**Background**

Survey firms, plantation managers and university labs map fields and forest edges from small clearings with no runway. They buy from our catalogue and have a technician but no workshop. They need an electric fixed-wing survey drone that takes off and lands vertically and flies its lines on the wing. We expect to sell 200 a year.

**Goals**

- Fly for 1.5 hours on one charge, with about 250 W drawn in cruise.
- Survey at 15 m/s or faster.
- Carry up to 1 kg of payload, camera included.
- Tolerate a touchdown up to 15° nose-up on short grass without a propeller strike.
- Come apart for transport without tools, with no piece longer than 1.4 m.
- Let the battery be changed in the field without tools.
- List near 5,000 euros without the camera. Tooling has to pay back at this volume.

**Constraints**

- Wingspan at most 2.4 m.
- Take-off mass at most 9 kg with full payload.
- Outdoor use from -10 to 50 °C.
- Supply: a 22.2 V lithium pack, to suit the chargers that customers own. The pack we stock holds 22 Ah, weighs 2.35 kg and measures 88 x 190 x 66 mm.
- Camera: 0.6 kg, body 94 x 70 x 52 mm, looking straight down through a lens 62 mm in diameter and 42 mm long. It has one 1/4-20 tripod socket to ISO 1222, 5.5 mm deep, in a side face.
- Autopilot: carrier 44 x 94 mm, with four M2.5 threads on 34.4 x 85 mm.

---

## What 1.5 hours and a vertical landing demand

The pack holds 22.2 V x 22 Ah = 488 Wh. My mass budget is 6.90 kg: 2.35 for the pack, 0.60 for the camera and 3.95 for everything else.

- **Hover.** Each of four rotors carries 6.90 x 9.81 / 4 = 16.9 N. On 11 inch discs that takes 180 W each in theory, or about 1.3 kW in all at 55% efficiency.
- **Cruise.** At 18 m/s and a lift-to-drag ratio of 10, drag is 6.8 N. That is 122 W of thrust power, and about 245 W from the pack at 50% efficiency.
- **Full lift thrust.** I allow 35 N per motor on a fresh pack.
- **Gust.** I take 3 g on the wing.

## Hover briefly, then fly on a wing

| Choice | Taken | Rejected | Reason |
|---|---|---|---|
| Aircraft | Four fixed lift rotors and a pusher | Multicopter | Even 18 inch rotors need about 800 W: 488 / 800 = 37 minutes |
| | | Tilting rotors | They save a motor, but put a moving joint in the landing load path |
| Tail | V-tail on the body | Tail on the booms | Each boom grows by 315 mm and takes tail loads and wiring |
| Booms | Square aluminium tube | Round carbon tube, 25 x 23 | Carbon saves about 70 g each, but costs more and has no flats to set the motors square |
| Body | Moulded foam | Glass-fibre lay-up | Hand hours on 200 airframes a year work against the price |

The span is 2,100 mm, with a chord of 275 mm tapering to 220 mm near the tips. That gives about 0.53 m². At a lift coefficient of 1.3 it stalls at 12.7 m/s, so 18 m/s leaves a fair margin.

## Four rotors that can also steer

The motor seats stand 630 mm apart across and 690 mm fore and aft. Peak torque of 0.55 N m at 12,000 rpm is 691 W at the shaft. Ideal power for 30 N is 424 W, so 30 N at 61% is believable. Four give 120 N against 68 N of weight.

Rotor torque alone yaws the aircraft weakly: 0.55 N m / 30 N is an 18 mm lever. Rolling both booms 4° outward adds 345 x sin 4° = 24 mm in the same sense, for 0.2% of the lift.

Each boom is 25 x 25 x 0.8 mm. The front rotor bends it by 35 N x 350 mm = 12.3 N m at the main clamp. Even if all of that reached a section with a 14 mm cable hole, the stress would be 12,250 x 14.5 / 5,650 = 31 MPa. Three times that at the hole's edge is 93 MPa, within the yield of 6063-T6, about 170 MPa.

So thin a tube would dent under clamp screws. The screws therefore tighten on sleeves, and the tube is pressed only by rubber pads under its side walls, 3 mm thick and squeezed to 2.4.

## A wing that comes apart outside the booms

The joints lie 330 mm from the middle, just beyond the booms. At 3 g an outer panel lifts about 66 N, centred 0.34 m outboard, which is 22 N m at the joint. Its 15.9 x 14 mm carbon spar sees 22,000 / 157 = 140 MPa. It slides 110 mm into the cross tube.

The cross tube is worst at the saddle that joins it to the body: about 46 N m on 209 mm³, or 220 MPa, ignoring the rear tube and the relief from the booms' weight. Half its plies lie at 45°, because the tubes also hold the booms in pitch by torsion. This tube gets the first load test.

The rear spar only enters a slot, with 0.8 mm of float each way, so spar pitch need not be exact.

Two M5 thumb screws hold the centre section. Tapered pins 12 mm high engage before the 6.9 mm noses of the floating power connectors.

## Control surfaces without pushrods

Each servo output lies on its hinge line, and its arm is bedded in the surface's end plate. At 22 m/s and full travel an aileron needs about 296 Pa x 0.025 m² x 0.054 m x 0.3 = 0.12 N m. The servo is rated at 0.3 N m and peaks at 0.5. A ruddervator needs about 0.03 N m.

The pusher is rated at 0.6 N m at 9,000 rpm, or 565 W at the shaft, which leaves power for climbing.

## Pieces, and what each process asks

To save foam mass, the body is a skin about 4 mm thick on 6 mm formers, and the wing a 3.2 mm skin on ribs. The wing is open below for its spars and closed by glued lower skins.

| Family | Material | Process | What it asks of the shape |
|---|---|---|---|
| Shells, wing, tail, lids | Foam | Moulded | Two shells split on the centreline; 1.5° draft in the bays |
| Bridge, saddle, ribs, latches | PA12 | Powder printing | No tool, so collars, bosses and spring leaves come in one piece |
| Side frames, decks, firewall | Plywood | Laser cutting | Flat, with tabs and slots |
| Battery tray, bay covers | PC | Routing | Flat, inside corners rounded |
| Booms | Aluminium 6063-T6 | Sawn and drilled | Stock section, holes in one wall |
| Clamps, caps, motor seats | Aluminium 6061-T6 | Milled | Two or three set-ups |
| Camera bracket | Aluminium 5052-H32 | Laser cut, one bend | Holes clear of the bend |
| Clamp pads | EPDM | Die cut | Flat strip |
| Pusher's cross mount | Aluminium 6061-T6 | Laser cut | Flat |
| Hatch latch spring | Stainless steel 304 | Coiled | Round wire |
| Power and terminal boards | FR4 | Circuit board making | Flat |

Motors, propellers, controllers, servos, carbon tubes, hinges and avionics are bought.

## Current through a removable wing

At 7.30 kg a hover takes about 16 A per lift motor. I size the wiring for 22 A, which also covers a heavier airframe. Each lift motor has a 40 A fuse and its own pair of 40 A contacts at the wing root. The lift controllers sit under the wing with their fins in the air, for the 50 °C days. Only motor phases run through the booms. Servo leads meet spring contacts as the panels latch. In the body, the feeds to pusher, servo regulator and autopilot lie in wall grooves behind the side frames.

## Building and servicing it

1. Glue the centre frame, deck beams, tray and firewall with its motor into the left shell.
2. Wire the tail in the open shell, then close the second shell.
3. Fit power board, camera and avionics from above.
4. Build the centre wing, clamp on the booms and bolt it down.
5. Latch on panels and tail; fit battery, lids and propellers.

The battery has its own latched hatch and can be moved along its pads to set the balance. The camera lies under the wing, so swapping it means undoing the two wing screws, lifting off the wing and taking out the camera bracket's two M3 screws with a hex key. Its images and charging reach a USB-C socket in the left wall.

## Check against the brief

| Target | Verdict |
|---|---|
| 1.5 h at 250 W | To be tested. (488 x 0.9 - 44 Wh of hover) / 250 = 1.6 h at 6.90 kg. With full payload and deeper skids it is (439 - 48) / 265 = 1.48 h, just short: drag or mass must come down, or the buyer must say that 1.5 h applies to the camera alone |
| 15 m/s | Met by calculation: 18 m/s takes 122 W of thrust power, and the pusher has 565 W at the shaft |
| 1 kg payload | Met on thrust: 120 N against 72 N at 7.30 kg |
| 15° nose-up on short grass | Met on firm ground: about 20° at the rear edge of the tail sole. Missed on short grass, and to be tested there once mended: the blade tip is 15 mm up when level and only about 4 mm at 15°, so the pusher must be stopped before touchdown. Skids and lower fin must also grow deeper by the height of the grass; 50 mm would cost about 70 g and 7 W in cruise. How the foam belly carries their longer levers has to be worked out |
| Pieces under 1.4 m, no tools | Met: longest is the body with pusher, 1,200 mm |
| Battery change without tools | To be tested. Bolt and straps need no tool, but the board that takes the pack's plugs begins 19 mm behind the hatch opening, under a screwed lid, and must be reached by hand through the hatch |
| Span 2.4 m | Met: 2.1 m |
| 9 kg | Met: 7.30 kg with full payload |
| -10 to 50 °C | To be tested, chiefly pack capacity in the cold and controller heat |
| 22.2 V pack, camera, autopilot | Met: 88 mm pack in a 110 mm bay; 62 mm lens in a 64 mm hole, tripod screw 4.5 mm into 5.5; deck holes on 34.4 x 85 mm |
| 5,000 euros | Not costed. Stock tube, untooled nylon parts and flat-cut plywood serve it. Whether the moulds for 18 foam pieces pay back at 200 aircraft a year has to be worked out from quotes |

**Weak spots**

- Foam density decides endurance. It fills 9.4 litres. With dense foam, at 150 g per litre, I estimate 7.9 kg and about 80 minutes, which misses the target; thrust would still be 1.5 times the weight with full payload. Without foam, pack and camera the aircraft weighs about 3.55 kg, and I keep 0.07 kg for deeper skids. The budget of 3.95 kg leaves 0.33 kg / 9.4 litres = 35 g per litre, and that is the limit I order to. So light a foam may dent sooner, and must be shown to fill a 3.2 mm skin.
- Losing one lift motor in hover loses the aircraft. People must stay outside a circle whose radius has to be worked out from hover height, wind and the push of the three rotors still running; it may rule out the smallest clearings.
- Only pulling the battery's two plugs isolates the supply. Short leads from the power board must bring both into the hatch opening. The motors must be disarmed by radio before a hand comes near the front propellers, or the rear left one beside the safety button, which then holds them off.
- The belly is open around the lens for cooling air, so the aircraft is not rainproof. I have yet to hear from the buyer whether outdoor use includes rain; if so, the lens needs a sealed window and the air a sheltered inlet.

**Open points**

The model that follows has none of these yet, and its release waits for all seven:

- room for grass under the pusher
- a foam light enough
- a safe distance in hover
- battery plugs within easy reach
- 1.5 hours at full payload
- a costing, moulds included
- an answer on rain

design.py (build123d, millimetres) builds the pieces and their assembly, and ends with product, the parts list, where each made piece names the folder of its shop programs. Its other words: bodies: what moves as one, the first standing still; joins: how the copies of a body hold; joints: a tree, each at 0 in the pose drawn; stops: copies that meet at the end of a range; springs: their two ends; order: each copy with the way it comes from, and how far; show: about six seconds of the product at work; yearly: how many are made in a year; spec: the ratings, loads, sizes and flows of such a product; drives: what moves each axis; tools: tool points with their payload; balances: it walks, flies, swims or balances; harnesses: wires and cables with their ends, holds and runs, cut to length. Part 1 of 4:

FILE: design.py
"""Quadplane survey drone: four lift rotors on two booms, a tail pusher, a high wing and a V-tail.

The datum lies on the floor under the middle of the rotors; y runs aft, and the left wing is at +x.
Fuselage pieces are drawn about that datum, wing pieces about the wing's flat underside,
tail pieces about the apex of the V.
"""

import math
from bisect import bisect
from functools import cache
from itertools import accumulate

from build123d import *


CUT, KEEP = Mode.SUBTRACT, Mode.INTERSECT
SIDES = {1: "Left", -1: "Right"}
FAR = 1200
DRAFT = 1.5
PLAY, BORE_PLAY = 0.3, 0.2
WALL = 1
BODY_WALL, WING_WALL, FORMER_T = 4, 3.2, 6
M3_CLEAR, M3_INSERT, M2_5_CLEAR, M2_5_INSERT = 3.4, 4, 2.9, 3.5
TAPPING_L, TAPPING_PILOT, TAPPING_CLEAR, TAPPING_BOSS = 9.5, 1.7, 2.5, 6

# Fuselage stations: y, half width, belly, back, fullness above and below, height of the widest line
BODY = [
    (-440, 14, 88, 102, 2.0, 2.0, 95),
    (-437, 28, 79, 110, 2.1, 2.2, 95),
    (-430, 42, 70, 118, 2.2, 2.6, 95),
    (-418, 55, 61, 127, 2.3, 3.0, 95),
    (-400, 66, 52, 137, 2.4, 3.3, 95),
    (-370, 76, 42, 151, 2.6, 3.6, 96),
    (-330, 83, 32, 165, 2.8, 4.0, 97),
    (-260, 89, 24, 183, 3.2, 4.3, 100),
    (-185, 92, 22, 197, 3.8, 4.5, 103),
    (-75, 93, 22, 212, 4.5, 4.5, 105),
    (20, 92, 22, 221, 4.5, 4.5, 105),
    (120, 89, 22, 217, 4.5, 4.5, 108),
    (210, 84, 30, 209, 4.5, 4.3, 116),
    (310, 77, 48, 209, 4.5, 4.0, 128),
    (400, 70, 68, 210, 4.5, 3.8, 140),
    (520, 61, 98, 212, 4.3, 3.5, 157),
    (620, 52, 125, 214, 4.0, 3.3, 170),
    (696, 44, 145, 215, 3.8, 3.2, 180),
]
BODY_END, PUSHER_Z = BODY[-1][0], BODY[-1][-1]

# Wing
HALF_SPAN, JOINT_X, TIP_X = 1050, 330, 990
WING_Z, LEADING_Y, TIP_LEADING_Y, TRAILING_Y = 200, -75, -20, 200
INCIDENCE = 0.055  # rise of the chord line towards the nose
EDGE = 3.2  # blunt trailing edges
# Section in per cent of the chord, above the flat underside
WING_TOP = [(0, 5.5), (1.25, 7.4), (2.5, 8.2), (5, 9.3), (10, 10.7), (20, 12.1), (30, 12.5), (40, 12.2),
            (50, 11.3), (60, 9.9), (70, 8.1), (80, 6), (90, 3.6)]
WING_CHIN = [(0, 5.5), (1.25, 3.5), (2.5, 2.7), (5, 1.6), (10, 0.4), (16, 0)]
TIP_FRONT, TIP_REAR, TIP_THINNING = 80, 45, 0.6
BOOM_RIB_W, RIB_W, SERVO_BOX_W = 30, 6, 24
# Spars: y, z, cross tube, panel tube, reach of the panel tube
MAIN_SPAR, REAR_SPAR = (5, 13, 18, 16, 900), (100, 11.5, 16, 8, 850)
SPARS = (MAIN_SPAR, REAR_SPAR)
# The main spar alone slides in its cross tube; the rear one sets the incidence, in a slot of the boom rib
SPAR_LAP, REAR_LAP, REAR_FLOAT, REAR_TUBE_X = 110, 20, 0.8, 324
TUBE_WALL, SLIDING_FIT, BOND_LINE = 1, 0.1, 0.05
PANEL_RIBS, CENTRE_RIBS = (400, 495, 590, 685, 780, 846, 896, 987), (55, 149, 222)
PANEL_SKIN_Y, CENTRE_SKIN_Y, SKIN_NOSE, SKIN_LAND = 140, 168, 8, 4
AILERON_Y, AILERON_Z, AILERON_END, AILERON_TILT = 145, 9, 820, 12
AILERON_HINGES, AILERON_HINGE_SLOPE = (400, 590, 780), 6  # the hinges slope with the middle of the section
AILERON_SPAR, AILERON_SPAR_BORE, AILERON_SPAR_L, AILERON_SPAR_Y = 5, 4, 400, 173
BOLT_X, BOLT_Y, BOLT_POST_D, BOLT_POST_H, WAVE_WASHER_T = 50, 22, 12, 34.5, 0.5
SADDLE_RIB = [(-34, 0), (111, 0), (111, 17), (106, 21), (80, 25), (30, 27), (-9, 26), (-34, 14)]
SADDLE_RIB_T, SADDLE_COLLAR_WALL, SADDLE_WEB_Y, SADDLE_WEB_H = 4.5, 2.5, 29, 21
WING_PIN_Y, WING_PIN_D, WING_PIN_H, WING_PIN_TIP, PIN_BOSS_H = -20, 7, 12, 4, 14
PUCK_Y, PUCK_Z, PUCK_D, PUCK_H, PUCK_MAST_D = -36, 21, 50, 14, 28
DUCT_Y, DUCT_W, DUCT_H = 53, 46, 23  # wire duct through the centre wing
TERMINAL_X, TERMINAL_BAY, TERMINAL_POSTS, TERMINAL_RIM = 222, (140, 70), (130, 62), 7
TERMINAL_BOARD, TERMINAL_HOLES, TERMINAL_Z = (60, 17), [(-16, 0), (16, 0)], 18.5
# D-sub shell size B, layout 9W4: a pair of 40 A contacts for each lift motor, and five signal contacts between them
DSUB_FLANGE, DSUB_SCREWS, DSUB_BODY, DSUB_NOSE = (12.5, 53, 0.8), 47, (10.6, 41.3), (7.9, 38.4)
DSUB_MATED, DSUB_FLOAT, DSUB_BUSH_H = 6.7, 0.4, 0.6  # IEC 60807 mates at 6.35 to 7.11 between the flanges
DSUB_CUP_PITCH, DSUB_CUP_D, DSUB_CUP_L, SOCKET_CUP_Z, PLUG_CUP_Z = 6.9, 5.4, 5.3, -13, 17
ROOT_PLUG_X, ROOT_PLUG_Z = 9, DSUB_MATED + 2 * DSUB_FLANGE[2]
LATCH_L, LATCH_W, LATCH_T, LATCH_HOOK, LATCH_BARB = 26, 14, 2, 18, 1.7
LATCH_HEAD_W, LATCH_BUTTON, LATCH_BUTTON_H = 20, 10, 6
LATCH_ROOT, LATCH_ROOT_T, LATCH_PLAY, LATCH_FLOOR = 3, 3, 0.4, -3.7
WING_LATCH_Y, WING_LATCH_Z = 50, 28.4

# Tail: x runs along the panel from the apex of the V
TAIL_Z, TAIL_ANGLE = 168, 35
STUB_ROOT, TAIL_JOINT, TAIL_TIP_X, TAIL_SPAN = 20, 95, 325, 341
STUB_WINDOW_Y, STUB_WINDOW_TOP, JOINER_X = (525, 645), 205, 55
TAIL_LEADING, TAIL_TIP_LEADING, TAIL_TRAILING = 503, 568, 692
TAIL_T, TAIL_TIP_T = 20, 15
TAIL_FORM = [(0, 0), (2, 0.3), (8, 0.6), (20, 0.88), (38, 1), (60, 0.93), (77, 0.72)]  # per cent of chord, share of thickness
TAIL_SPAR_Y, TAIL_SPAR_D, TAIL_SPAR_X = 598, 8, (20, 270)
TAIL_PEG_Y, TAIL_PEG_D, TAIL_LATCH_Y, TAIL_LATCH_Z = 532, 5, 572, -7.2
RUDDER_Y, RUDDER_END, RUDDER_TILT = 647, 305, 4
RUDDER_HINGES = (155, 270)

# Servos and hinges
SERVO_W, SERVO_L, SERVO_T = 17, 23.5, 8
SERVO_X, SERVO_BOX_L, SERVO_LEAD_X, SERVO_LIP_Y = SERVO_BOX_W / 2, 37, 5.5, (-7.5, -3.5)
SERVO_COVER, SERVO_COVER_Y, SERVO_SCREWS, SERVO_SCREW_SEAT = (SERVO_BOX_W - 2 * PLAY, 49, 3.2), -11.5, (-32.5, 8.5), 1.5
CONTACT, CONTACT_Y, CONTACT_PITCH, CONTACT_GAP = (4.5, 9, 4), -25.5, 2.54, 0.5  # contact blocks at the panel joints
ARM_W, ARM_L, ARM_SET, DRIVE_PLATE_T, DRIVE_HUB_D = 5, 18, 4, 4, 11
HINGE_GAP, HINGE_D, HINGE_L, DRILL_POINT, NOSE_BEVEL = 1, 3, 20, 0.9, 27

# Booms and drives
BOOM_X, ROTOR_Y = 315, 345
BOOM, BOOM_WALL, BOOM_L = 25, 0.8, 755
BOOM_CANT, BOOM_DROP = 4, 1.5  # both booms are rolled outward, so that each rotor's thrust helps its torque in yaw
LIFT_ESC, LIFT_ESC_X, LIFT_ESC_Y, LIFT_ESC_Z = (19, 56, 8), 14, 21, 6  # in the terminal bay, fins in the air under the wing
COUPLER_X, COUPLER_Z, COUPLER_T = -50, 11, 8.4  # XT60 pair on each lift controller's feed
GROMMET_HOLE, GROMMET_BORE = 14, 11
BOOM_HOLES = (-294, DUCT_Y - LIFT_ESC_Y, DUCT_Y + LIFT_ESC_Y, 294)
CLAMP_W, CLAMP_SLOT, CLAMP_SCREW_X, CLAMP_WEB, CLAMP_LEG = 39, 25.4, 16, 3, 5
LUG_W, LUG_WALL, LUG_CHAMFER, LUG_LEAD_IN = 14, 3, 4, 1
# The clamp screws tighten on sleeves; the thin tube feels only a pad of 70 Shore A under each side wall, squeezed by a fifth
SLEEVE_D, SLEEVE_L, PAD_W, PAD_T, PAD_X, PAD_CORNER, PAD_GAP = 6, 18, 5, 3, 9.5, 1, 2.4
CAP_L, CAP_T, CAP_LIP = 12, 2.4, BOOM + PAD_GAP - CLAMP_LEG - SLEEVE_L
SEAT_L, SEAT_T, SEAT_CORNER, SEAT_BORE, SEAT_PIN_Y, SEAT_PIN_D = 36, 5, 3, 10, 13, 3
SEAT_COUNTERBORE, SEAT_COUNTERBORE_H, SEAT_PIN_L, SEAT_PIN_DEPTH = 6.5, 2, 8, 4.5
BOOM_PINS = (-ROTOR_Y - SEAT_PIN_Y, REAR_SPAR[0], ROTOR_Y + SEAT_PIN_Y)
# Outrunner base: four M3 on a 19/25 cross, set diagonally
MOTOR_HOLES = [(d / 2 * math.cos(math.radians(a)), d / 2 * math.sin(math.radians(a)))
               for d, a in ((25, 45), (19, 135), (25, 225), (19, 315))]
LIFT_MOTOR, PUSHER_MOTOR = (35, 38, 28), (42, 44, 35)  # can, length, stator
MOTOR_BASE, STACK_H, COLLAR_H, STUD_D, STUD_L, SHAFT_D = 5, 20, 3, 6, 20, 5
BEARING_D, BEARING_W, BEARING_Z = 11, 5, 2
LIFT_LEAD_R, PUSHER_LEAD_R, LEAD_Z = 20, 26, 3.5
INCH = 25.4
LIFT_PROP, PUSHER_PROP = (11 * INCH, 5.5 * INCH), (13 * INCH, 8 * INCH)  # diameter, pitch
HUB_D, HUB_H, WASHER_T = 18, 9, 1.6
# Blade stations: radius and chord as shares of the tip radius, thickness as a share of the chord, share of the helix angle
BLADE = [(0.04, 0.075, 0.55, 0.1), (0.14, 0.105, 0.36, 0.55), (0.27, 0.17, 0.16, 1), (0.42, 0.195, 0.12, 1),
         (0.58, 0.175, 0.11, 1), (0.74, 0.135, 0.11, 1), (0.89, 0.09, 0.12, 1), (1, 0.04, 0.18, 1)]
# Rotors: name, side, fore or aft, hand (1 turns anticlockwise from above), parked angle
ROTORS = [("front left rotor", 1, -1, -1, 109), ("rear left rotor", 1, 1, 1, 36),
          ("front right rotor", -1, -1, 1, 72), ("rear right rotor", -1, 1, -1, 144)]
PUSHER_ESC, PUSHER_ESC_AT, PUSHER_ESC_TILT = (34, 72, 18), (0, 300, 47.5), 11
FIREWALL, FIREWALL_Y, FIREWALL_T, FIREWALL_BORE = (78, 60, 18), 686, 4, 32  # in a groove of both shells
CROSS_R, CROSS_T, CROSS_ARM, TNUT_D = 26, 3, 11, 4.2

# Hatch and lids: front, rear, height of the seat
HATCH_Y, HATCH_Z = -400, 120
POWER_LID, AVIONICS_LID = (-185, -76, 170), (201, 425, 186)
HATCH_L = math.hypot(POWER_LID[0] - HATCH_Y, POWER_LID[2] - HATCH_Z)
HATCH_SLOPE = math.degrees(math.atan2(POWER_LID[2] - HATCH_Z, POWER_LID[0] - HATCH_Y))
SEAM, SPIGOT_H, HATCH_NOSE_Y, HATCH_RIB_Y = 0.4, 6, -352, -254
TONGUE, TONGUE_Y = (40, 54, 2), 20
BOLT_TRAVEL, BOLT_W, BOLT_H, BOLT_TAIL, BOLT_NOSE = 6, 8, 5, -26, 3.2  # hatch bolt
CASE_W, CASE_L, CASE_H, KEEPER = 14, 44, 9, (30, 8, 2)
SPRING_L, BOLT_PIN_Y, KEEPER_Z = 16, -22, BOLT_H / 2 + PLAY
STRIKER_W, STRIKER_RAMP, BOLT_RAMP = 14, 10, 25
KNOB_W, KNOB_L, KNOB_H, KNOB_Y = 5, 8, 25, -9
LID_BEAMS = [(-180, POWER_LID[2], 1), (-83, POWER_LID[2], -1), (208, AVIONICS_LID[2], 1), (407, AVIONICS_LID[2], -1)]
LID_BOSS, CUP_D, CUP_H, CUP_FLOOR = 12, 10, 8, 2
LID_SCREWS = [(0, y + way * LID_BOSS, z) for y, z, way in LID_BEAMS]
AERIAL_AT, HELIX_AT = (0, -118, 207.5), (0, 250, 209.5)
AERIAL_SEAT_D, AERIAL_SEAT_H, SMA_D, SMA_PITCH = 16, 10, 6.35, INCH / 36  # SMA thread 1/4-36
SMA_UP, SMA_DOWN, SMA_NUT = 8, -10, 2

# Inside of the fuselage: outline in (y, z) and half width of each moulded pocket
BATTERY_BAY = [(-353, 50), (-10, 50), (-10, 176), (-77, 176), (-77, 230), (-383, 230), (-383, 80)], 55
CAMERA_BAY = [(-26, 44), (138, 44), (138, 186), (-48, 186), (-48, 149), (-26, 139)], 67
WING_OPENING = [(-54, 152), (178, 152), (178, 240), (-54, 240)], 58
AVIONICS_BAY = [(120, 46), (215, 50), (300, 66), (413, 92), (413, 230), (202, 230), (202, 182), (120, 182)], 50
TAIL_BAY = [(395, 100), (520, 118), (620, 140), (680, 155), (712, 155), (712, 205), (668, 205), (648, 196), (395, 192)], 32
KEEL_TRENCH = [(222, 42), (310, 58), (400, 78), (530, 112), (530, 135), (222, 90)], 17
GROOVE_Y, GROOVE_X, LOW_GROOVE_Z, HIGH_GROOVE_Z, GROOVE_H = (-75, 185), 78, 87, 138, 22
FORMERS, FLOOR_RIBS = (-250, -19, 56, 131, 310, 500, 598), (-335, -170, -95)
SHELL_KEYS = [(-428, 95), (-250, 36), (-19, 33), (-65, 190), (190, 191), (420, 84), (500, 202)]
KEY_D, KEY_H = 8, 5
FRAME_X, FRAME_T, FRAME_Y, FRAME_Z = 65, 2, (-22, 134), (48, 182)
FRAME_EAR, FRAME_WINDOW_PITCH = [(-44, FRAME_Z[1]), (-44, 152), (FRAME_Y[0], 142)], 28
BEAM, BEAM_SCREW_X, BEAM_BOSS = (120, 10, 8), 36, 3
BRIDGE_X, BRIDGE_RIBS, BRIDGE_RIB_T, BRIDGE_BOSS_Z = 57, (-30, BOLT_Y, 78), 3, 185
CHEEK_W, CHEEK_Z, BRIDGE_LUG_W, BRIDGE_LUG_Z, BRIDGE_SCREW_Z = 18, (161, 179), 16, (162, 168), 174
TIE_LUG_X, TIE_LUG_Y = 32, -12
TRAY, TRAY_Y, TRAY_Z = (108, 320, 1.5), -188, 48
BATTERY, BATTERY_Y = (88, 190, 66), -250
BATTERY_LEAD, BATTERY_LOOP_H = (0, -72, 72), 7
BATTERY_PAD, BATTERY_PAD_X = (16, 160, 2), 33  # 51 cm2 of hook and loop hold the pack fore and aft, wherever balance wants it
BATTERY_Z = TRAY_Z + TRAY[2] + BATTERY_PAD[2]
STRAPS, STRAP_W, STRAP_T = (-295, -205), 20, 1.2
CAMERA, CAMERA_Y, LENS_D, LENS_L, TRIPOD_Z = (94, 70, 52), 70, 62, 42, 28
PLATE_Y, PLATE_Z, PLATE_T, PLATE_TABS, TAB_L = (24, 132), 66, 3, (45, 111), 20
BRACKET_W, BRACKET_H, BRACKET_FOOT, BRACKET_T, BRACKET_R = 56, 40, 22, 2, 2
BRACKET_HOLES = [(-20, 14), (20, 14)]
BOARD_T, POWER_BOARD, POWER_BOARD_AT, POWER_HOLES_Y = 1.6, (96, 72), (0, -130, 134), (-30, 6)
DECK_W, DECK_Y, DECK_Z, DECK_T, DECK_BEAMS = 92, (179, 378), 107, 3, (232, 371)
TOP_DECK_Y, TOP_DECK_T, SPACER_L = (312, 364), 2, 35
SPACERS = [(x, y) for x in (-39, 39) for y in (320, 356)]
AUTOPILOT, AUTOPILOT_Y, AUTOPILOT_HOLES, AUTOPILOT_THREAD = (44, 94, 16), 232, (34.4, 85), 7.55  # Cube carrier: four M2.5
# Ports of the autopilot's carrier
PORTS = {"radar": (0, -42, "JST GH 4"), "airspeed": (-14, -34, "JST GH 4"), "camera": (0, -34, "JST GH 4"),
         "power": (14, -34, "CLIK-Mate 6"), "Right wing": (-14, -25, "JST PH 5"), "navigation": (0, -25, "JST GH 6"),
         "Left wing": (14, -25, "JST PH 5"), "buzzer": (-14, 26, "JST GH 2"), "safety": (14, 26, "JST GH 3"),
         "telemetry": (-14, 36, "JST GH 6"), "survey": (14, 36, "JST GH 6")}
SOCKETS = {"JST GH 2": (4.2, 4.6, 3), "JST GH 3": (5.4, 4.6, 3), "JST GH 4": (6.6, 4.6, 3), "JST GH 6": (9.2, 4.6, 3),
           "JST PH 5": (12.2, 4.9, 4.5), "CLIK-Mate 6": (11.4, 5.9, 4), "USB-C": (8.6, 2.8, 6.5)}
DECK_TOP = DECK_Z + DECK_T
TOP_DECK_Z = DECK_TOP + SPACER_L
RADIO, RADIO_AT = (28, 46, 12), (-17, 338, TOP_DECK_Z + TOP_DECK_T)
SURVEY_AT = (17, 338, TOP_DECK_Z + TOP_DECK_T)
RADIO_SMA_X, RADIO_PORT_X, RADIO_SMA_L = -7, 7, 7
REGULATOR, REGULATOR_AT = (20, 36, 10), (-22, 346, DECK_TOP)
RECEIVER, RECEIVER_AT = (18, 30, 8), (22, 349, DECK_TOP)
BUZZER_AT, BUZZER_D = (-35, 290, DECK_TOP), 18
BUTTON_AT, BUTTON_D, BUTTON_L = (78, 300, 140), 8, 26
DATA_AT, DATA_D, DATA_L = (92.7, -48, 65), 12, 18  # the camera is charged and read from outside
RADAR, RADAR_AT, RADAR_PORT_Y = (40, 44, 16), (0, 175, 28), -14
PITOT_AT, PITOT_STEM, PITOT_STEM_D, PITOT_L, BARB_Z = (-102, -140, 114), 40, 9, 55, 2.5
MAST_D, MAST_ROOT = 13, -70
AIRSPEED, AIRSPEED_AT, AIRSPEED_BARB_X = (18, 22, 16), (-46, -88, 114), 6
SKID_X, SKID_W, SKID_Y = 48, 8, (-215, 15)  # belly pads and lower fin keep the pusher off the ground
SKID_FEET, FOOT_L, FOOT_Z = (-180, -8), 14, 28
FIN_ROOT, FIN_TIP, SHOE_H = (150, 520, 665, 20), (0, 640, 700, 12), 8  # height, front, rear, thickness
SOLE, SOLE_Y = (28, 52, 2), 678  # the pusher clears firm ground up to 20 degrees nose-up
SHOE_KEYS = [(1, 20, 642, 656, 0, 18), (-20, -1, 660, 674, 0, 18)]
FIN_TONGUE = (-5, 5, 570, 635, 100, 136)

# Places
WING = Pos(0, 0, WING_Z)
BOOM_TOP = WING_Z - CLAMP_WEB - BOOM_DROP
HATCH = Pos(0, HATCH_Y, HATCH_Z) * Rot(HATCH_SLOPE, 0, 0)
HATCH_LATCH = Pos(0, POWER_LID[0], POWER_LID[2] + BOLT_H / 2 + 1.5)
CROSS_MOUNT = Pos(0, FIREWALL_Y + FIREWALL_T, PUSHER_Z) * Rot(-90, 0, 0)
PUSHER = CROSS_MOUNT * Pos(0, 0, CROSS_T)
PUSHER_ESC_PLACE = Pos(*PUSHER_ESC_AT) * Rot(PUSHER_ESC_TILT, 0, 0)
BRACKET = Pos(0, CAMERA_Y + CAMERA[1] / 2, PLATE_Z + PLATE_T)
FLIP = Rot(180, 0, 0)
AILERON_HINGE = Rot(-AILERON_HINGE_SLOPE, 0, 0)
CROSS_HOLES = [(a * CROSS_R / math.sqrt(2), b * CROSS_R / math.sqrt(2)) for a in SIDES for b in SIDES]
DECK_BEAM_AT = [*((POWER_BOARD_AT[1] + y, POWER_BOARD_AT[2]) for y in POWER_HOLES_Y), *((y, DECK_Z) for y in DECK_BEAMS)]


def tail_at(side):
    return Pos(0, 0, TAIL_Z) * Rot(0, -side * TAIL_ANGLE, 0)


def outward(side):
    return Rot(0, 90 - 90 * side, 0)


def duct_at(side):
    """The wing's wiring is the same on both sides, half a turn apart."""
    return WING * Pos(0, DUCT_Y, 0) * Rot(0, 0, 90 - 90 * side)


def boom_at(side):
    return Pos(side * BOOM_X, 0, BOOM_TOP) * Rot(0, side * BOOM_CANT, 0)


def wing_servo_at(side):
    return Pos(side * (JOINT_X + SERVO_X), AILERON_Y, AILERON_Z) * Rot(-AILERON_TILT, 0, 0)


def tail_servo_at(side):
    return Pos(side * (TAIL_JOINT + SERVO_X), RUDDER_Y, 0) * Rot(0, 180, 0) * Rot(-RUDDER_TILT, 0, 0)


def contacts_at(way):
    """From a servo to the middle of its contacts on the panel's joint face, with x outboard."""
    return Pos(-way * SERVO_X, CONTACT_Y, (SERVO_T - CONTACT[2]) / 2) * outward(way)


WING_LATCH = Pos(JOINT_X, WING_LATCH_Y, WING_LATCH_Z)
TAIL_LATCH = Pos(TAIL_JOINT, TAIL_LATCH_Y, TAIL_LATCH_Z) * FLIP
SEATS = [boom_at(side) * Pos(0, end * ROTOR_Y, 0) * Rot(0, 0, 90 - 90 * end) for _, side, end, _, _ in ROTORS]
MOTORS = [seat * Pos(0, 0, SEAT_T) for seat in SEATS]
HUBS = [boom_at(side) * Pos(0, end * ROTOR_Y, SEAT_T + LIFT_MOTOR[1] + COLLAR_H) * Rot(0, 0, parked) for _, side, end, _, parked in ROTORS]
HUBS.append(PUSHER * Pos(0, 0, PUSHER_MOTOR[1] + COLLAR_H) * Rot(0, 0, 90))
CLAMPS = {spar: [boom_at(side) * Pos(0, spar[0], 0) * Rot(0, 0, 90 - 90 * side) for side in SIDES] for spar in SPARS}
CAPS = [place * Pos(0, 0, -BOOM - PAD_GAP) for place in (*SEATS, *CLAMPS[MAIN_SPAR], *CLAMPS[REAR_SPAR])]
SERVOS = [*((WING * wing_servo_at(side), side) for side in SIDES), *((tail_at(side) * tail_servo_at(side), -side) for side in SIDES)]
CONTACTS = [place * contacts_at(way) for place, way in SERVOS]
HINGES = [*(WING * Pos(side * x, AILERON_Y, AILERON_Z) * AILERON_HINGE for side in SIDES for x in AILERON_HINGES),
          *(tail_at(side) * Pos(side * x, RUDDER_Y, 0) for side in SIDES for x in RUDDER_HINGES)]
TERMINALS = [duct_at(side) * Pos(TERMINAL_X, 0, 0) for side in SIDES]
TERMINAL_BOARDS = [place * Pos(LIFT_ESC_X, 0, TERMINAL_Z) * FLIP for place in TERMINALS]
CONTROLLERS = [duct_at(side) * Pos(TERMINAL_X + LIFT_ESC_X, side * end * LIFT_ESC_Y, LIFT_ESC_Z) for _, side, end, _, _ in ROTORS]
ROOT_PLUGS = [duct_at(side) * Pos(ROOT_PLUG_X, 0, 0) for side in SIDES]
DRIVE_PLATE_X = SERVO_BOX_W + HINGE_GAP + DRIVE_PLATE_T / 2
SURFACE_X = DRIVE_PLATE_X + DRIVE_PLATE_T / 2
AILERON_SPAR_X = JOINT_X + SURFACE_X - DRIVE_PLATE_T


# ---------------------------------------------------------------- features

def brick(x0, x1, y0, y1, z0, z1):
    return Solid.make_box(x1 - x0, y1 - y0, z1 - z0, Plane((x0, y0, z0)))


def peg(d, start, end):
    way = Vector(end) - Vector(start)
    return Solid.make_cylinder(d / 2, way.length, Plane(start, z_dir=way))


def post(d, z0, z1, x=0, y=0):
    return peg(d, (x, y, z0), (x, y, z1))


def slab(width, length, z0, z1, corner, x=0, y=0):
    with BuildPart() as part:
        with BuildSketch(Plane((x, y, z0))):
            RectangleRounded(width, length, corner)
        extrude(amount=z1 - z0)
    return part.solid()


def prism(points, start, end, corner=0, draft=0, plane=Plane.YZ):
    """An outline, by default in (y, z), drawn out square to its plane."""
    with BuildPart() as part:
        with BuildSketch(plane.offset(start)) as outline:
            Polygon(*points, align=None)
            if corner:
                fillet(outline.vertices(), corner)
        extrude(amount=end - start, dir=plane.z_dir, taper=draft)
    return part.solid()


def other_hand(piece):
    with BuildPart() as part:
        add(piece)
        mirror(about=Plane.YZ, mode=Mode.REPLACE)
    return part.part


def socket(kind, at, out, row=(1, 0, 0)):
    """The room of a board socket behind its mouth."""
    width, height, depth = SOCKETS[kind]
    return Plane(at, x_dir=row, z_dir=out).location * brick(-width / 2, width / 2, -height / 2, height / 2, -depth, 1)


# ---------------------------------------------------------------- skin

def body_section(y, half, belly, back, upper, lower, mid):
    """Two superellipse arcs that meet at the widest line."""
    edges = []
    for high, power in ((back - mid, upper), (belly - mid, lower)):
        fine = []
        for k in range(401):
            across, up = math.cos(k * math.pi / 400), round(math.sin(k * math.pi / 400), 9)
            fine.append(Vector(half * math.copysign(abs(across) ** (2 / power), across), y, mid + high * up ** (2 / power)))
        run = [0, *accumulate((b - a).length for a, b in zip(fine, fine[1:]))]
        points = [fine[0]]
        for length in (run[-1] * k / 12 for k in range(1, 12)):
            i = bisect(run, length) - 1
            points.append(fine[i] + (fine[i + 1] - fine[i]) * ((length - run[i]) / (run[i + 1] - run[i])))
        ways = [Vector(0, 0, math.copysign(run[-1] / 12, way * high)) for way in (1, -1)]
        edges.append(Edge.make_spline([*points, fine[-1]], ways, parameters=list(range(13)), scale=False))
    return Wire(edges)


def faired(rows, count=34):
    """Stations at even steps, on curves that pass through the given ones and never overshoot them."""
    pairs = list(zip(rows, rows[1:]))
    steps = [math.hypot(b[0] - a[0], 2 * max(abs(v - u) for u, v in zip(a[1:4], b[1:4]))) ** 0.7 for a, b in pairs]
    rates = [[(v - u) / h for u, v in zip(a, b)] for (a, b), h in zip(pairs, steps)]
    inner = [[2 * p * q / (p + q) if p * q > 0 else 0 for p, q in zip(a, b)] for a, b in zip(rates, rates[1:])]
    slopes, starts, out = [rates[0], *inner, rates[-1]], [0, *accumulate(steps)], []
    for i in range(count):
        run = i * starts[-1] / (count - 1)
        k = min(bisect(starts, run), len(steps)) - 1
        t, h = (run - starts[k]) / steps[k], steps[k]
        out.append([(1 + 2 * t) * (1 - t) ** 2 * a + t * (1 - t) ** 2 * h * p + t * t * (3 - 2 * t) * b + t * t * (t - 1) * h * q
                    for a, b, p, q in zip(rows[k], rows[k + 1], slopes[k], slopes[k + 1])])
    return out


@cache
def body_skin():
    return Solid.make_loft([body_section(*row) for row in faired(BODY)])


@cache
def body_room():
    rows = []
    for before, row, after in zip(BODY[1:], BODY[2:], [*BODY[3:], BODY[-1]]):
        y, half, belly, back, *rest = row
        side, low, high = (BODY_WALL * math.hypot(1, (after[k] - before[k]) / (after[0] - before[0])) for k in (1, 2, 3))
        rows.append((y, half - side, belly + low, back - high, *rest))
    return Solid.make_loft([body_section(*row) for row in faired(rows, 28)])


def wing_section(x, front, rear=TRAILING_Y, fullness=1):
    """The airfoil at x; towards the tip it thins about the plane of the chord."""
    chord = rear - front

    def point(along, high):
        y = front + chord * along / 100
        return Vector(x, y, INCIDENCE * (TRAILING_Y - y) + fullness * chord * (high - INCIDENCE * (100 - along)) / 100)

    blunt = 100 * EDGE / chord / fullness
    top = [*(point(along, max(high, 1.15 * blunt) if along > 50 else high) for along, high in WING_TOP), point(100, blunt)]
    chin, heel = [point(*p) for p in WING_CHIN], point(100, 0)
    stations = [-math.sqrt(along) for along, _ in WING_CHIN[:0:-1]] + [math.sqrt(along) for along, _ in WING_TOP] + [10]
    return Wire([Edge.make_spline(chin[:0:-1] + top, parameters=stations), Edge.make_line(top[-1], heel), Edge.make_line(heel, chin[-1])])


def tip_steps():
    """Shares of a rounded tip's span and of its setback."""
    return [(math.sin(math.radians(a)) / math.sin(math.radians(80)), 1 - math.cos(math.radians(a))) for a in range(0, 81, 16)]


def root_skin(x0, x1):
    return Solid.extrude(Face(wing_section(x0, LEADING_Y)), (x1 - x0, 0, 0))


@cache
def panel_skin():
    tip = [wing_section(TIP_X + (HALF_SPAN - TIP_X) * out, TIP_LEADING_Y + TIP_FRONT * back, TRAILING_Y - TIP_REAR * back, 1 - TIP_THINNING * back)
           for out, back in tip_steps()]
    return Solid.make_loft([wing_section(JOINT_X, LEADING_Y), tip[0]], ruled=True).fuse(Solid.make_loft(tip))


def tail_section(x, front, rear, thickness):
    top = [Vector(x, front + (rear - front) * along / 100, share * thickness / 2) for along, share in TAIL_FORM] + [Vector(x, rear, EDGE / 2)]
    under = [Vector(p.X, p.Y, -p.Z) for p in top[:0:-1]]
    stations = [math.sqrt(along) for along, _ in TAIL_FORM] + [10]
    return Wire([Edge.make_spline(under + top, parameters=[-s for s in stations[:0:-1]] + stations), Edge.make_line(top[-1], under[0])])


def stub_skin(x0, x1):
    return Solid.extrude(Face(tail_section(x0, TAIL_LEADING, TAIL_TRAILING, TAIL_T)), (x1 - x0, 0, 0))


@cache
def tail_skin():
    reach = TAIL_SPAN - TAIL_TIP_X
    sweep = (TAIL_TIP_LEADING - TAIL_LEADING) / (TAIL_TIP_X - TAIL_JOINT)
    tip = [tail_section(TAIL_TIP_X + reach * out, TAIL_TIP_LEADING + reach * (sweep * out + 1.5 * back), TAIL_TRAILING - reach * back / 2,
                        TAIL_TIP_T * (1 - TIP_THINNING * back)) for out, back in tip_steps()]
    return Solid.make_loft([tail_section(TAIL_JOINT, TAIL_LEADING, TAIL_TRAILING, TAIL_T), tip[0]], ruled=True).fuse(Solid.make_loft(tip))


@cache
def fin_skin():
    return Solid.make_loft([Rot(0, -90, 0) * tail_section(*row) for row in (FIN_TIP, FIN_ROOT)], ruled=True)


def wing_hollow(x0, x1, last, rim):
    """The room inside a wing rib, back to a per cent of the chord."""
    unit = (TRAILING_Y - LEADING_Y) / 100
    top = [(LEADING_Y + along * unit, high * unit - rim) for along, high in WING_TOP[1:] if along <= last]
    chin = [(LEADING_Y + along * unit, high * unit + rim) for along, high in WING_CHIN[1:]]
    return prism([*chin, (top[-1][0], chin[-1][1]), *top[::-1]], x0, x1)


def tail_hollow(x0, x1, last):
    top = [(TAIL_LEADING + (TAIL_TRAILING - TAIL_LEADING) * along / 100, share * TAIL_T / 2 - WALL)
           for along, share in [*TAIL_FORM[1:], (92, 0.35)] if along <= last]
    return prism([(y, -z) for y, z in top] + top[::-1], x0, x1)


# ---------------------------------------------------------------- fuselage

NOTCH_X, NOTCH_TOP = 105, 240


def lid_notch(lid, gap=0):
    return brick(-NOTCH_X, NOTCH_X, lid[0] + gap, lid[1] - gap, lid[2], NOTCH_TOP)


def hatch_notch(gap=0):
    above_seat = HATCH * brick(-NOTCH_X, NOTCH_X, gap, 2 * HATCH_L, 0, 130)
    return above_seat.cut(brick(-FAR, FAR, POWER_LID[0] - gap, FAR, 0, FAR))


def shell_lands():
    """What stays foam inside a shell's wall, as (front, rear, bottom, top): formers, rims and pads."""
    lands = [(y - FORMER_T / 2, y + FORMER_T / 2, 0, NOTCH_TOP) for y in FORMERS]
    lands += [(y - FORMER_T / 2, y + FORMER_T / 2, 0, TRAY_Z + 3) for y in FLOOR_RIBS]
    lands += [(front - BODY_WALL, rear + BODY_WALL, seat - BODY_WALL, NOTCH_TOP) for front, rear, seat in (POWER_LID, AVIONICS_LID)]
    lands += [(POWER_LID[1], AVIONICS_LID[0], WING_Z - BODY_WALL, NOTCH_TOP), (FRAME_EAR[0][0], FRAME_Y[1], FRAME_Z[1] - 4, NOTCH_TOP),
              (*FRAME_Y, FRAME_Z[0] + 1, FRAME_Z[0] + 7), (FIREWALL_Y - 7, FAR, 0, NOTCH_TOP)]
    lands += [(y - FOOT_L / 2 - BODY_WALL, y + FOOT_L / 2 + BODY_WALL, 0, FOOT_Z + FORMER_T) for y in SKID_FEET]
    lands += [(y - 9, y + 9, z - 15, z + 1) for y, z, *_ in (*DECK_BEAM_AT, *LID_BEAMS)]
    lands += [(y - 9, y + 9, z - 12, z + 12) for y, z in (*SHELL_KEYS, BUTTON_AT[1:], AIRSPEED_AT[1:])]
    bosses = [peg(d + 2 * BODY_WALL, (0, y, z), (NOTCH_X, y, z)) for d, (_, y, z) in ((MAST_D, PITOT_AT), (DATA_D, DATA_AT))]
    return [*(brick(-5, NOTCH_X, *land) for land in lands), *bosses,
            HATCH * prism([(-16, -16), (16, -16), (16, -BODY_WALL), (HATCH_L, -BODY_WALL), (HATCH_L, 40), (-16, 40)], -5, NOTCH_X),
            brick(-5, NOTCH_X, FIN_TONGUE[2] - 5, FIN_TONGUE[3] + 5, 0, FIN_TONGUE[5] + 2)]


@cache
def shell_hollow():
    return body_room().split(Plane.YZ.offset(-2)).cut(*shell_lands())


@cache
def shell_pockets():
    """What the mould's core forms in a shell, drawn on the left side. Bays have draft; seats for hard parts stay square."""
    unit = (TRAILING_Y - LEADING_Y) / 100
    chin = [(LEADING_Y + along * unit - 1, WING_Z + max(high * unit - 1, 0)) for along, high in WING_CHIN]
    saddle = [*chin, (AVIONICS_LID[0], WING_Z), (AVIONICS_LID[0], NOTCH_TOP), (POWER_LID[1], NOTCH_TOP)]
    pockets = [prism(outline, -1, half, 6, DRAFT) for outline, half in (BATTERY_BAY, CAMERA_BAY, WING_OPENING, AVIONICS_BAY, TAIL_BAY, KEEL_TRENCH)]
    pockets += [hatch_notch(), lid_notch(POWER_LID), lid_notch(AVIONICS_LID), prism(saddle, -NOTCH_X, NOTCH_X)]
    # Wire grooves behind the side frame
    for z in (LOW_GROOVE_Z, HIGH_GROOVE_Z):
        (front, rear), low, high = GROOVE_Y, z - GROOVE_H / 2, z + GROOVE_H / 2
        pockets.append(prism([(front, low), (rear, low), (rear, high), (front, high)], 40, GROOVE_X, 5, DRAFT))
    # Seats for firewall, tray, straps, beams and the hatch's tongue
    pockets.append(CROSS_MOUNT * slab(*FIREWALL[:2], -FIREWALL_T, 0, FIREWALL[2]))
    pockets.append(brick(-1, TRAY[0] / 2 + PLAY, TRAY_Y - TRAY[1] / 2 - PLAY, TRAY_Y + TRAY[1] / 2 + 12, TRAY_Z, TRAY_Z + 6))
    pockets += [brick(-1, BATTERY[0] / 2 + 4, y - STRAP_W / 2 - 2, y + STRAP_W / 2 + 2, TRAY_Z - 2.5, TRAY_Z + 1) for y in STRAPS]
    pockets += [brick(-1, BEAM[0] / 2, y - BEAM[1] / 2, y + BEAM[1] / 2, z - BEAM_BOSS - BEAM[2], z - BEAM_BOSS) for y, z in DECK_BEAM_AT]
    pockets += [brick(-1, BEAM[0] / 2, y - BEAM[1] / 2, y + BEAM[1] / 2, z - BEAM[2], z + 1) for y, z, _ in LID_BEAMS]
    pockets.append(HATCH * prism([(-9, -11), (30, -11), (30, 1), (0, 1), (0, -SPIGOT_H), (-9, -SPIGOT_H)], -1, TONGUE[0] / 2 + 1))
    # Belly openings for lens, radar, pusher controller and fin
    pockets.append(post(LENS_D + 10, 10, 60, y=CAMERA_Y))
    pockets.append(slab(*RADAR[:2], 10, 60, 3, y=RADAR_AT[1]))
    pockets.append(PUSHER_ESC_PLACE * slab(*PUSHER_ESC[:2], -12, 25, 2))
    pockets.append(brick(*FIN_TONGUE[:5], FIN_TONGUE[5] + 15))
    # Window under the tail stub, for spar, latch and servo lead
    pockets.append(tail_at(1) * stub_skin(STUB_ROOT, TAIL_JOINT) & brick(-1, NOTCH_X, *STUB_WINDOW_Y, 0, STUB_WINDOW_TOP))
    pockets.append(brick(-1, 41, *STUB_WINDOW_Y, 188, STUB_WINDOW_TOP))
    return pockets


def wall_holes(side):
    """The left wall takes safety button and data socket, the right one the pitot mast."""
    holes = ((BUTTON_D, BUTTON_AT), (DATA_D, DATA_AT)) if side > 0 else ((MAST_D, PITOT_AT),)
    return [peg(d, (40, y, z), (NOTCH_X, y, z)) for d, (_, y, z) in holes]


def skid_notches():
    return [brick(SKID_X - SKID_W / 2, NOTCH_X, y - FOOT_L / 2, y + FOOT_L / 2, 0, FOOT_Z) for y in SKID_FEET]


def shell_keys(way):
    return [Solid.make_cone(KEY_D / 2 + 0.2, KEY_D / 2 - 1, KEY_H + 1, Plane((-way, y, z), z_dir=(way, 0, 0))) for y, z in SHELL_KEYS]


@cache
def plain_shell():
    with BuildPart() as part:
        add(body_skin())
        split(bisect_by=Plane.YZ)
        add(skid_notches(), mode=CUT)
        add(shell_pockets(), mode=CUT)
        add(shell_hollow(), mode=CUT)
    return part.part


def make_left_shell():
    with BuildPart() as part:
        add(plain_shell())
        add(wall_holes(1), mode=CUT)
        add(shell_keys(-1))
    return part.part


def make_right_shell():
    with BuildPart() as part:
        add(plain_shell())
        add([*wall_holes(-1), *shell_keys(1)], mode=CUT)
        mirror(about=Plane.YZ, mode=Mode.REPLACE)
    return part.part


def hatch_spigots():
    """Two formers reach down between the shells' rims."""
    layer = HATCH * brick(-NOTCH_X, NOTCH_X, 0, HATCH_L, -SPIGOT_H, 1)
    return [layer & slab(2 * BATTERY_BAY[1] - 1, length, 0, NOTCH_TOP, 2, y=y) for y, length in ((HATCH_NOSE_Y - 11, 20), (HATCH_RIB_Y, FORMER_T - 1))]


def hatch_pockets():
    above_seat = HATCH * brick(-FAR, FAR, 0, FAR, -2, 130)
    bays = [above_seat & brick(-NOTCH_X, NOTCH_X, front, rear, 0, NOTCH_TOP)
            for front, rear in ((HATCH_NOSE_Y, HATCH_RIB_Y - FORMER_T / 2), (HATCH_RIB_Y + FORMER_T / 2, POWER_LID[0] - FORMER_T))]
    pad = HATCH_LATCH * brick(-CASE_W / 2 - 4, CASE_W / 2 + 4, -CASE_L - 4, 2, -30, 50)
    return [*((body_room() & bay).cut(pad) for bay in bays),
            HATCH_LATCH * brick(-CASE_W / 2, CASE_W / 2, -CASE_L, 2, -20, CASE_H / 2),
            HATCH_LATCH * slab(KNOB_W + 2, KNOB_L + 2 + BOLT_TRAVEL, 0, KNOB_H + 5, 2, y=KNOB_Y - BOLT_TRAVEL / 2)]


def make_battery_hatch():
    with BuildPart() as part:
        add(body_skin())
        add(hatch_notch(SEAM), mode=KEEP)
        add(hatch_spigots())
        for pocket in hatch_pockets():
            add(pocket, mode=CUT)
    return part.part


def lid_pockets(lid, aerial):
    (front, rear, seat), (_, y, top) = lid, aerial
    screws = [at[1] for at in LID_SCREWS if at[2] == seat]
    bosses = [post(AERIAL_SEAT_D + 10, top - AERIAL_SEAT_H, NOTCH_TOP, y=y),
              *(slab(CUP_D + 8, 38, 0, NOTCH_TOP, 8, y=at + end * 10) for at, end in zip(screws, (-1, 1)))]
    pockets = []
    for at in screws:
        pockets += [post(CUP_D, seat - 3, seat + CUP_H, y=at), post(CUP_D - 3, seat, top + 8, y=at)]
    if lid == POWER_LID:
        bosses.append(HATCH_LATCH * brick(-KEEPER[0] / 2 - 4, KEEPER[0] / 2 + 4, 0, KEEPER[1] + 3, -20, 50))
        pockets.append(HATCH_LATCH * brick(-KEEPER[0] / 2, KEEPER[0] / 2, -2, KEEPER[1] + SEAM, -10, KEEPER_Z + KEEPER[2]))
        pockets.append(HATCH_LATCH * brick(-STRIKER_W / 2, STRIKER_W / 2, -2, KEEPER[1] + SEAM, -8, 35))
    room = body_room() & brick(-NOTCH_X, NOTCH_X, front + BODY_WALL, rear - BODY_WALL, seat - 2, NOTCH_TOP)
    return [room.cut(*bosses), *pockets]


def aerial_hole(aerial):
    return Pos(aerial) * post(AERIAL_SEAT_D, -AERIAL_SEAT_H, 5)


def lid_cap(lid, aerial):
    with BuildPart() as part:
        add(body_skin())
        add(lid_notch(lid, SEAM), mode=KEEP)
        for pocket in (*lid_pockets(lid, aerial), aerial_hole(aerial)):
            add(pocket, mode=CUT)
    return part.part


def make_power_lid():
    return lid_cap(POWER_LID, AERIAL_AT)


def make_avionics_lid():
    return lid_cap(AVIONICS_LID, HELIX_AT)


def make_lower_fin():
    with BuildPart() as part:
        add(fin_skin())
        split(bisect_by=Plane.XY.offset(SHOE_H))
        add(body_skin(), mode=CUT)
        add([brick(*key) for key in SHOE_KEYS], mode=CUT)
        add(brick(*FIN_TONGUE))
    return part.part


def make_fin_shoe():
    """A key laps each flank of the fin; the wide sole stands on grass, close ahead of the pusher."""
    _, front, rear, _ = FIN_TIP
    with BuildPart() as part:
        add(prism([(front + 12, 0), (rear + 20, 0), (rear + 20, SHOE_H), (front - 5, SHOE_H)], -20, 20))
        add([brick(*key[:4], SHOE_H, key[5]) for key in SHOE_KEYS])
        add(fin_skin(), mode=KEEP)
        add(slab(*SOLE[:2], 0, SOLE[2], 12, y=SOLE_Y))
    return part.part


@cache
def make_left_skid():
    front, rear = SKID_Y
    x0, x1 = SKID_X - SKID_W / 2, SKID_X + SKID_W / 2
    with BuildPart() as part:
        add(prism([(front - 20, 45), (front + 40, 0), (rear - 25, 0), (rear + 12, 45)], x0, x1, 8))
        add(body_skin(), mode=CUT)
        with BuildSketch(Plane.YZ.offset(x0)):
            with Locations(((front + rear) / 2 + 7, 12.5)), GridLocations(43, 0, 4, 1):
                SlotOverall(40, 17)
        extrude(amount=SKID_W, mode=CUT)
        # Two feet key into the belly, each beside a former
        foot = [(x0, FOOT_Z - 6.5), (x1 + 2, FOOT_Z - 6.5), (x1 + 12, FOOT_Z - 2), (x1 + 12, FOOT_Z), (x0, FOOT_Z)]
        add([prism(foot, -y - FOOT_L / 2, -y + FOOT_L / 2, plane=Plane.XZ) for y in SKID_FEET])
    return part.part


def make_right_skid():
    return other_hand(make_left_skid())


def make_side_frame():
    """Flat: x is the aircraft's y, y its z. It carries bridge and camera plate, and covers the wire grooves."""
    (front, rear), (low, high), middle = FRAME_Y, FRAME_Z, sum(FRAME_Y) / 2
    with BuildPart() as part:
        with BuildSketch() as outline:
            Polygon((front, low), (rear, low), (rear, high), *FRAME_EAR, align=None)
            fillet(outline.vertices(), 6)
            with Locations([(middle, z) for z in (LOW_GROOVE_Z, (LOW_GROOVE_Z + HIGH_GROOVE_Z) / 2, HIGH_GROOVE_Z)]):
                with GridLocations(FRAME_WINDOW_PITCH, 0, 5, 1):
                    RectangleRounded(FRAME_WINDOW_PITCH - 6, 17, 3, mode=CUT)
            with Locations([(y, PLATE_Z + PLATE_T / 2 + 0.1) for y in PLATE_TABS]):
                Rectangle(TAB_L + 0.2, PLATE_T + 0.2, mode=CUT)
            with Locations([(y, sum(BRIDGE_LUG_Z) / 2 - 0.1) for y in BRIDGE_RIBS]):
                Rectangle(BRIDGE_LUG_W + 2 * PLAY, BRIDGE_LUG_Z[1] - BRIDGE_LUG_Z[0] + 0.2, mode=CUT)
            with Locations([(y, BRIDGE_SCREW_Z) for y in BRIDGE_RIBS]):
                Circle(TAPPING_CLEAR / 2 + 0.1, mode=CUT)
        extrude(amount=FRAME_T)
    return part.part

def make_wing_bridge():
    """The wing saddle bears on the first and last rib and is bolted to the middle one. Each rib is tenoned, glued and screwed to both side frames."""
    (low, high), (front, _, rear) = CHEEK_Z, BRIDGE_RIBS
    rib = [(0, BRIDGE_BOSS_Z), (BRIDGE_X - 14, BRIDGE_BOSS_Z), (BRIDGE_X, low), (FRAME_X, low), (FRAME_X, high), (BRIDGE_X, high + 5),
           (BRIDGE_X, WING_Z), (0, WING_Z)]
    shoulder = WING_Z + WING_PIN_H - WING_PIN_TIP
    with BuildPart() as part:
        add([brick(BOLT_X - 5, BRIDGE_X, front, rear, WING_Z - 2, WING_Z), brick(BRIDGE_X - 2, BRIDGE_X, front, rear, WING_Z - 10, WING_Z)])
        with Locations([(0, y) for y in BRIDGE_RIBS]):
            add(prism(rib, -BRIDGE_RIB_T / 2, BRIDGE_RIB_T / 2, plane=Plane.XZ))
            add(brick(FRAME_X - 2, FRAME_X, -CHEEK_W / 2, CHEEK_W / 2, low, high))
            add(brick(FRAME_X, FRAME_X + FRAME_T, -BRIDGE_LUG_W / 2, BRIDGE_LUG_W / 2, *BRIDGE_LUG_Z))
            add(peg(TAPPING_BOSS, (FRAME_X - TAPPING_L - 1, 0, BRIDGE_SCREW_Z), (FRAME_X, 0, BRIDGE_SCREW_Z)))
            add(peg(TAPPING_PILOT, (FRAME_X - TAPPING_L + 1, 0, BRIDGE_SCREW_Z), (FRAME_X, 0, BRIDGE_SCREW_Z)), mode=CUT)
        with Locations((BOLT_X, BOLT_Y, 0)):
            add(post(BOLT_POST_D, low + 12, WING_Z))
            add([post(5.5, low, WING_Z), post(6, low, BRIDGE_BOSS_Z + 9), post(6.5, low, BRIDGE_BOSS_Z)], mode=CUT)
        # Tapered pins find the wing before its plugs meet, and take drag and yaw
        with Locations((BOLT_X, WING_PIN_Y, 0)):
            add([post(BOLT_POST_D, WING_Z - 6, WING_Z), post(WING_PIN_D, WING_Z, shoulder)])
            add(Solid.make_cone(WING_PIN_D / 2, 1.5, WING_PIN_TIP, Plane((0, 0, shoulder))))
        add(brick(0, ROOT_PLUG_X + 9, BOLT_Y, rear, WING_Z - 4, WING_Z))
        with Locations((ROOT_PLUG_X, DUCT_Y, WING_Z)):
            add(dsub_screw_posts(TAPPING_BOSS, -TAPPING_L, 0))
            add(dsub_cutouts(-TAPPING_L, 0), mode=CUT)
        with Locations((TIE_LUG_X, TIE_LUG_Y, BRIDGE_BOSS_Z)):
            add([brick(-4, 4, front - TIE_LUG_Y, 3, 0, 3), slab(12, 3, 0, 3, 1, y=4)])
        mirror(about=Plane.YZ)
        # The navigation receiver stays on this mast when the wing is lifted off over it
        with Locations((0, PUCK_Y, WING_Z)):
            add(post(PUCK_MAST_D, -8, PUCK_Z))
            add([post(PUCK_MAST_D - 3, -8, PUCK_Z - 1.5), post(16, -8, PUCK_Z)], mode=CUT)
        add(brick(-PUCK_MAST_D, PUCK_MAST_D, front - BRIDGE_RIB_T / 2, front + BRIDGE_RIB_T / 2, BRIDGE_BOSS_Z, WING_Z))
    return part.part


def dsub_screw_posts(d, z0, z1):
    return [post(d, z0, z1, y=side * DSUB_SCREWS / 2) for side in SIDES]


def dsub_cutouts(z0, z1):
    return [slab(DSUB_BODY[0] + 2 * DSUB_FLOAT, DSUB_BODY[1] + 2 * DSUB_FLOAT, z0, z1, 2), *dsub_screw_posts(TAPPING_PILOT, z0, z1)]


def beam(top, inset=0):
    """A bar across the fuselage, whose ends are glued into both shells."""
    length, width, height = BEAM
    return brick(-length / 2, length / 2, inset - width / 2, width / 2 - inset, top - height + inset, top - inset)


def make_deck_beam():
    with BuildPart() as part:
        add(beam(-BEAM_BOSS))
        add(slab(BEAM[0] - 4, BEAM[1] - 3, -BEAM_BOSS - BEAM[2], -BEAM_BOSS - 1.5, 1), mode=CUT)
        with GridLocations(2 * BEAM_SCREW_X, 0, 2, 1):
            add(post(8, -BEAM_BOSS - BEAM[2], 0))
            add(post(M3_CLEAR, -BEAM_BOSS - BEAM[2], 0), mode=CUT)
            add(post(M3_INSERT, -5, 0), mode=CUT)
    return part.part


def make_lid_beam():
    """A closed box, as the screw beside it twists it."""
    with BuildPart() as part:
        add(beam(0))
        add(slab(CUP_D, LID_BOSS + 8, -BEAM[2], 0, 4, y=LID_BOSS / 2 + 1))
        add([beam(0, WALL), post(M3_CLEAR, -BEAM[2], 0, y=LID_BOSS)], mode=CUT)
        add(post(M3_INSERT, -5, 0, y=LID_BOSS), mode=CUT)
    return part.part


def make_lid_cup():
    with BuildPart() as part:
        add(post(CUP_D, 0, CUP_H))
        chamfer(part.edges().sort_by(Axis.Z)[-1], 0.4)
        with Locations((0, 0, CUP_H)):
            CounterBoreHole(M3_CLEAR / 2 + 0.2, (CUP_D - 3) / 2, CUP_H - CUP_FLOOR)
    return part.part


def make_aerial_seat():
    with BuildPart() as part:
        add(post(AERIAL_SEAT_D, -AERIAL_SEAT_H, 0))
        chamfer(part.edges().filter_by(GeomType.CIRCLE), 0.4)
        add(post(AERIAL_SEAT_D - 3, -AERIAL_SEAT_H, -2), mode=CUT)
        Hole((SMA_D + PLAY) / 2)
    return part.part


def make_hatch_tongue():
    with BuildPart() as part:
        with BuildSketch():
            RectangleRounded(*TONGUE[:2], 6)
        extrude(amount=TONGUE[2])
    return part.part


def make_latch_keeper():
    """Its foot lies under the lid's foam; its long ramp, which begins at the skin, pushes the bolt back."""
    rise = 30
    ramp = [(SEAM, KEEPER_Z + 1), (SEAM + rise * math.tan(math.radians(STRIKER_RAMP)), KEEPER_Z + 1 + rise), (SEAM, KEEPER_Z + 1 + rise)]
    with BuildPart() as part:
        add(brick(-STRIKER_W / 2, STRIKER_W / 2, SEAM, SEAM + KEEPER[1], KEEPER_Z, rise))
        add(HATCH_LATCH.inverse() * body_skin(), mode=KEEP)
        add(slab(*KEEPER[:2], KEEPER_Z, KEEPER_Z + KEEPER[2], 1, y=SEAM + KEEPER[1] / 2))
        add(prism(ramp, -BOLT_W / 2 - 1, BOLT_W / 2 + 1), mode=CUT)
    return part.part


def make_latch_case():
    with BuildPart() as part:
        add(brick(-CASE_W / 2, CASE_W / 2, -CASE_L, -1, -CASE_H / 2, CASE_H / 2))
        add(brick(-BOLT_W / 2 - PLAY, BOLT_W / 2 + PLAY, BOLT_TAIL - SPRING_L, 0, -BOLT_H / 2 - PLAY, BOLT_H / 2 + PLAY), mode=CUT)
        add(brick(-KNOB_W / 2 - 0.4, KNOB_W / 2 + 0.4, KNOB_Y - KNOB_L / 2 - BOLT_TRAVEL - 1, 0, 0, CASE_H), mode=CUT)
        add(peg(2, (-CASE_W, BOLT_PIN_Y, 0), (CASE_W, BOLT_PIN_Y, 0)), mode=CUT)
    return part.part


def make_latch_bolt():
    """Its ramp rides over the keeper when the hatch is pressed shut; the pin in its slot ends its travel both ways."""
    half = BOLT_H / 2
    chin = BOLT_NOSE - (BOLT_H - 0.8) * math.tan(math.radians(BOLT_RAMP))
    with BuildPart() as part:
        add(prism([(BOLT_TAIL, -half), (chin, -half), (BOLT_NOSE, half - 0.8), (BOLT_NOSE, half), (BOLT_TAIL, half)], -BOLT_W / 2, BOLT_W / 2))
        add(slab(KNOB_W, KNOB_L, 0, KNOB_H, 1.5, y=KNOB_Y))
        add(brick(-BOLT_W, BOLT_W, BOLT_PIN_Y - 1, BOLT_PIN_Y + 1 + BOLT_TRAVEL, -1.2, 1.2), mode=CUT)
    return part.part


def tube(outside, bore, length):
    with BuildPart() as part:
        with BuildSketch():
            Circle(outside / 2)
            Circle(bore / 2, mode=CUT)
        extrude(amount=length)
    return part.part


SPRING_D, SPRING_WIRE, SPRING_FREE = 4.8, 0.5, 20


def make_latch_spring():
    return tube(SPRING_D, SPRING_D - 2 * SPRING_WIRE, SPRING_L)


def make_battery_tray():
    with BuildPart() as part:
        with BuildSketch():
            RectangleRounded(*TRAY[:2], 6)
            with Locations([(0, y - TRAY_Y) for y in STRAPS]), GridLocations(BATTERY[0] + 3, 0, 2, 1):
                RectangleRounded(3, STRAP_W + 3, 1, mode=CUT)
            with GridLocations(0, 62, 1, 5):
                RectangleRounded(2 * BATTERY_PAD_X - BATTERY_PAD[0] - 2, 52, 5, mode=CUT)
            with Locations((0, 93)), GridLocations(76, 62, 2, 2):
                RectangleRounded(16, 52, 5, mode=CUT)
        extrude(amount=TRAY[2])
    return part.part


def make_camera_plate():
    with BuildPart() as part:
        with BuildSketch():
            with Locations((0, sum(PLATE_Y) / 2)):
                Rectangle(2 * FRAME_X, PLATE_Y[1] - PLATE_Y[0])
            with Locations([(0, y) for y in PLATE_TABS]):
                Rectangle(2 * (FRAME_X + FRAME_T), TAB_L)
            with Locations((0, CAMERA_Y)):
                Circle(LENS_D / 2 + 1, mode=CUT)
            with Locations([(x, BRACKET.position.Y + y) for x, y in BRACKET_HOLES]):
                Circle(TNUT_D / 2, mode=CUT)
        extrude(amount=PLATE_T)
    return part.part


TRIPOD_D, TRIPOD_CLEAR, TRIPOD_DEPTH, TRIPOD_REACH = 6.35, 6.6, 5.5, 4.5  # ISO 1222 tripod socket and screw, 1/4-20 UNC
CAMERA_SCREW_L = BRACKET_T + TRIPOD_REACH


def make_camera_bracket():
    t = BRACKET_T
    with BuildPart() as part:
        with BuildSketch(Plane.YZ) as angle:
            Polygon((0, 0), (BRACKET_FOOT, 0), (BRACKET_FOOT, t), (t, t), (t, BRACKET_H), (0, BRACKET_H), align=None)
            fillet(angle.vertices().sort_by_distance((t, t, 0))[0], BRACKET_R)
            fillet(angle.vertices().sort_by_distance((0, 0, 0))[0], BRACKET_R + t)
        extrude(amount=BRACKET_W / 2, both=True)
        with Locations(BRACKET_HOLES):
            Hole(M3_CLEAR / 2)
        add(peg(TRIPOD_CLEAR, (0, 0, TRIPOD_Z), (0, t, TRIPOD_Z)), mode=CUT)
    return part.part


def make_avionics_deck():
    with BuildPart() as part:
        with BuildSketch():
            with Locations((0, sum(DECK_Y) / 2)):
                RectangleRounded(DECK_W, DECK_Y[1] - DECK_Y[0], 5)
            with Locations(SPACERS + [(side * BEAM_SCREW_X, y) for side in SIDES for y in DECK_BEAMS]):
                Circle(M3_CLEAR / 2 + 0.1, mode=CUT)
            with Locations((0, AUTOPILOT_Y)):
                RectangleRounded(22, 60, 6, mode=CUT)
                with GridLocations(*AUTOPILOT_HOLES, 2, 2):
                    Circle(M2_5_CLEAR / 2, mode=CUT)
            with Locations((0, AUTOPILOT_Y + 72)):
                RectangleRounded(50, 34, 6, mode=CUT)
        extrude(amount=DECK_T)
    return part.part
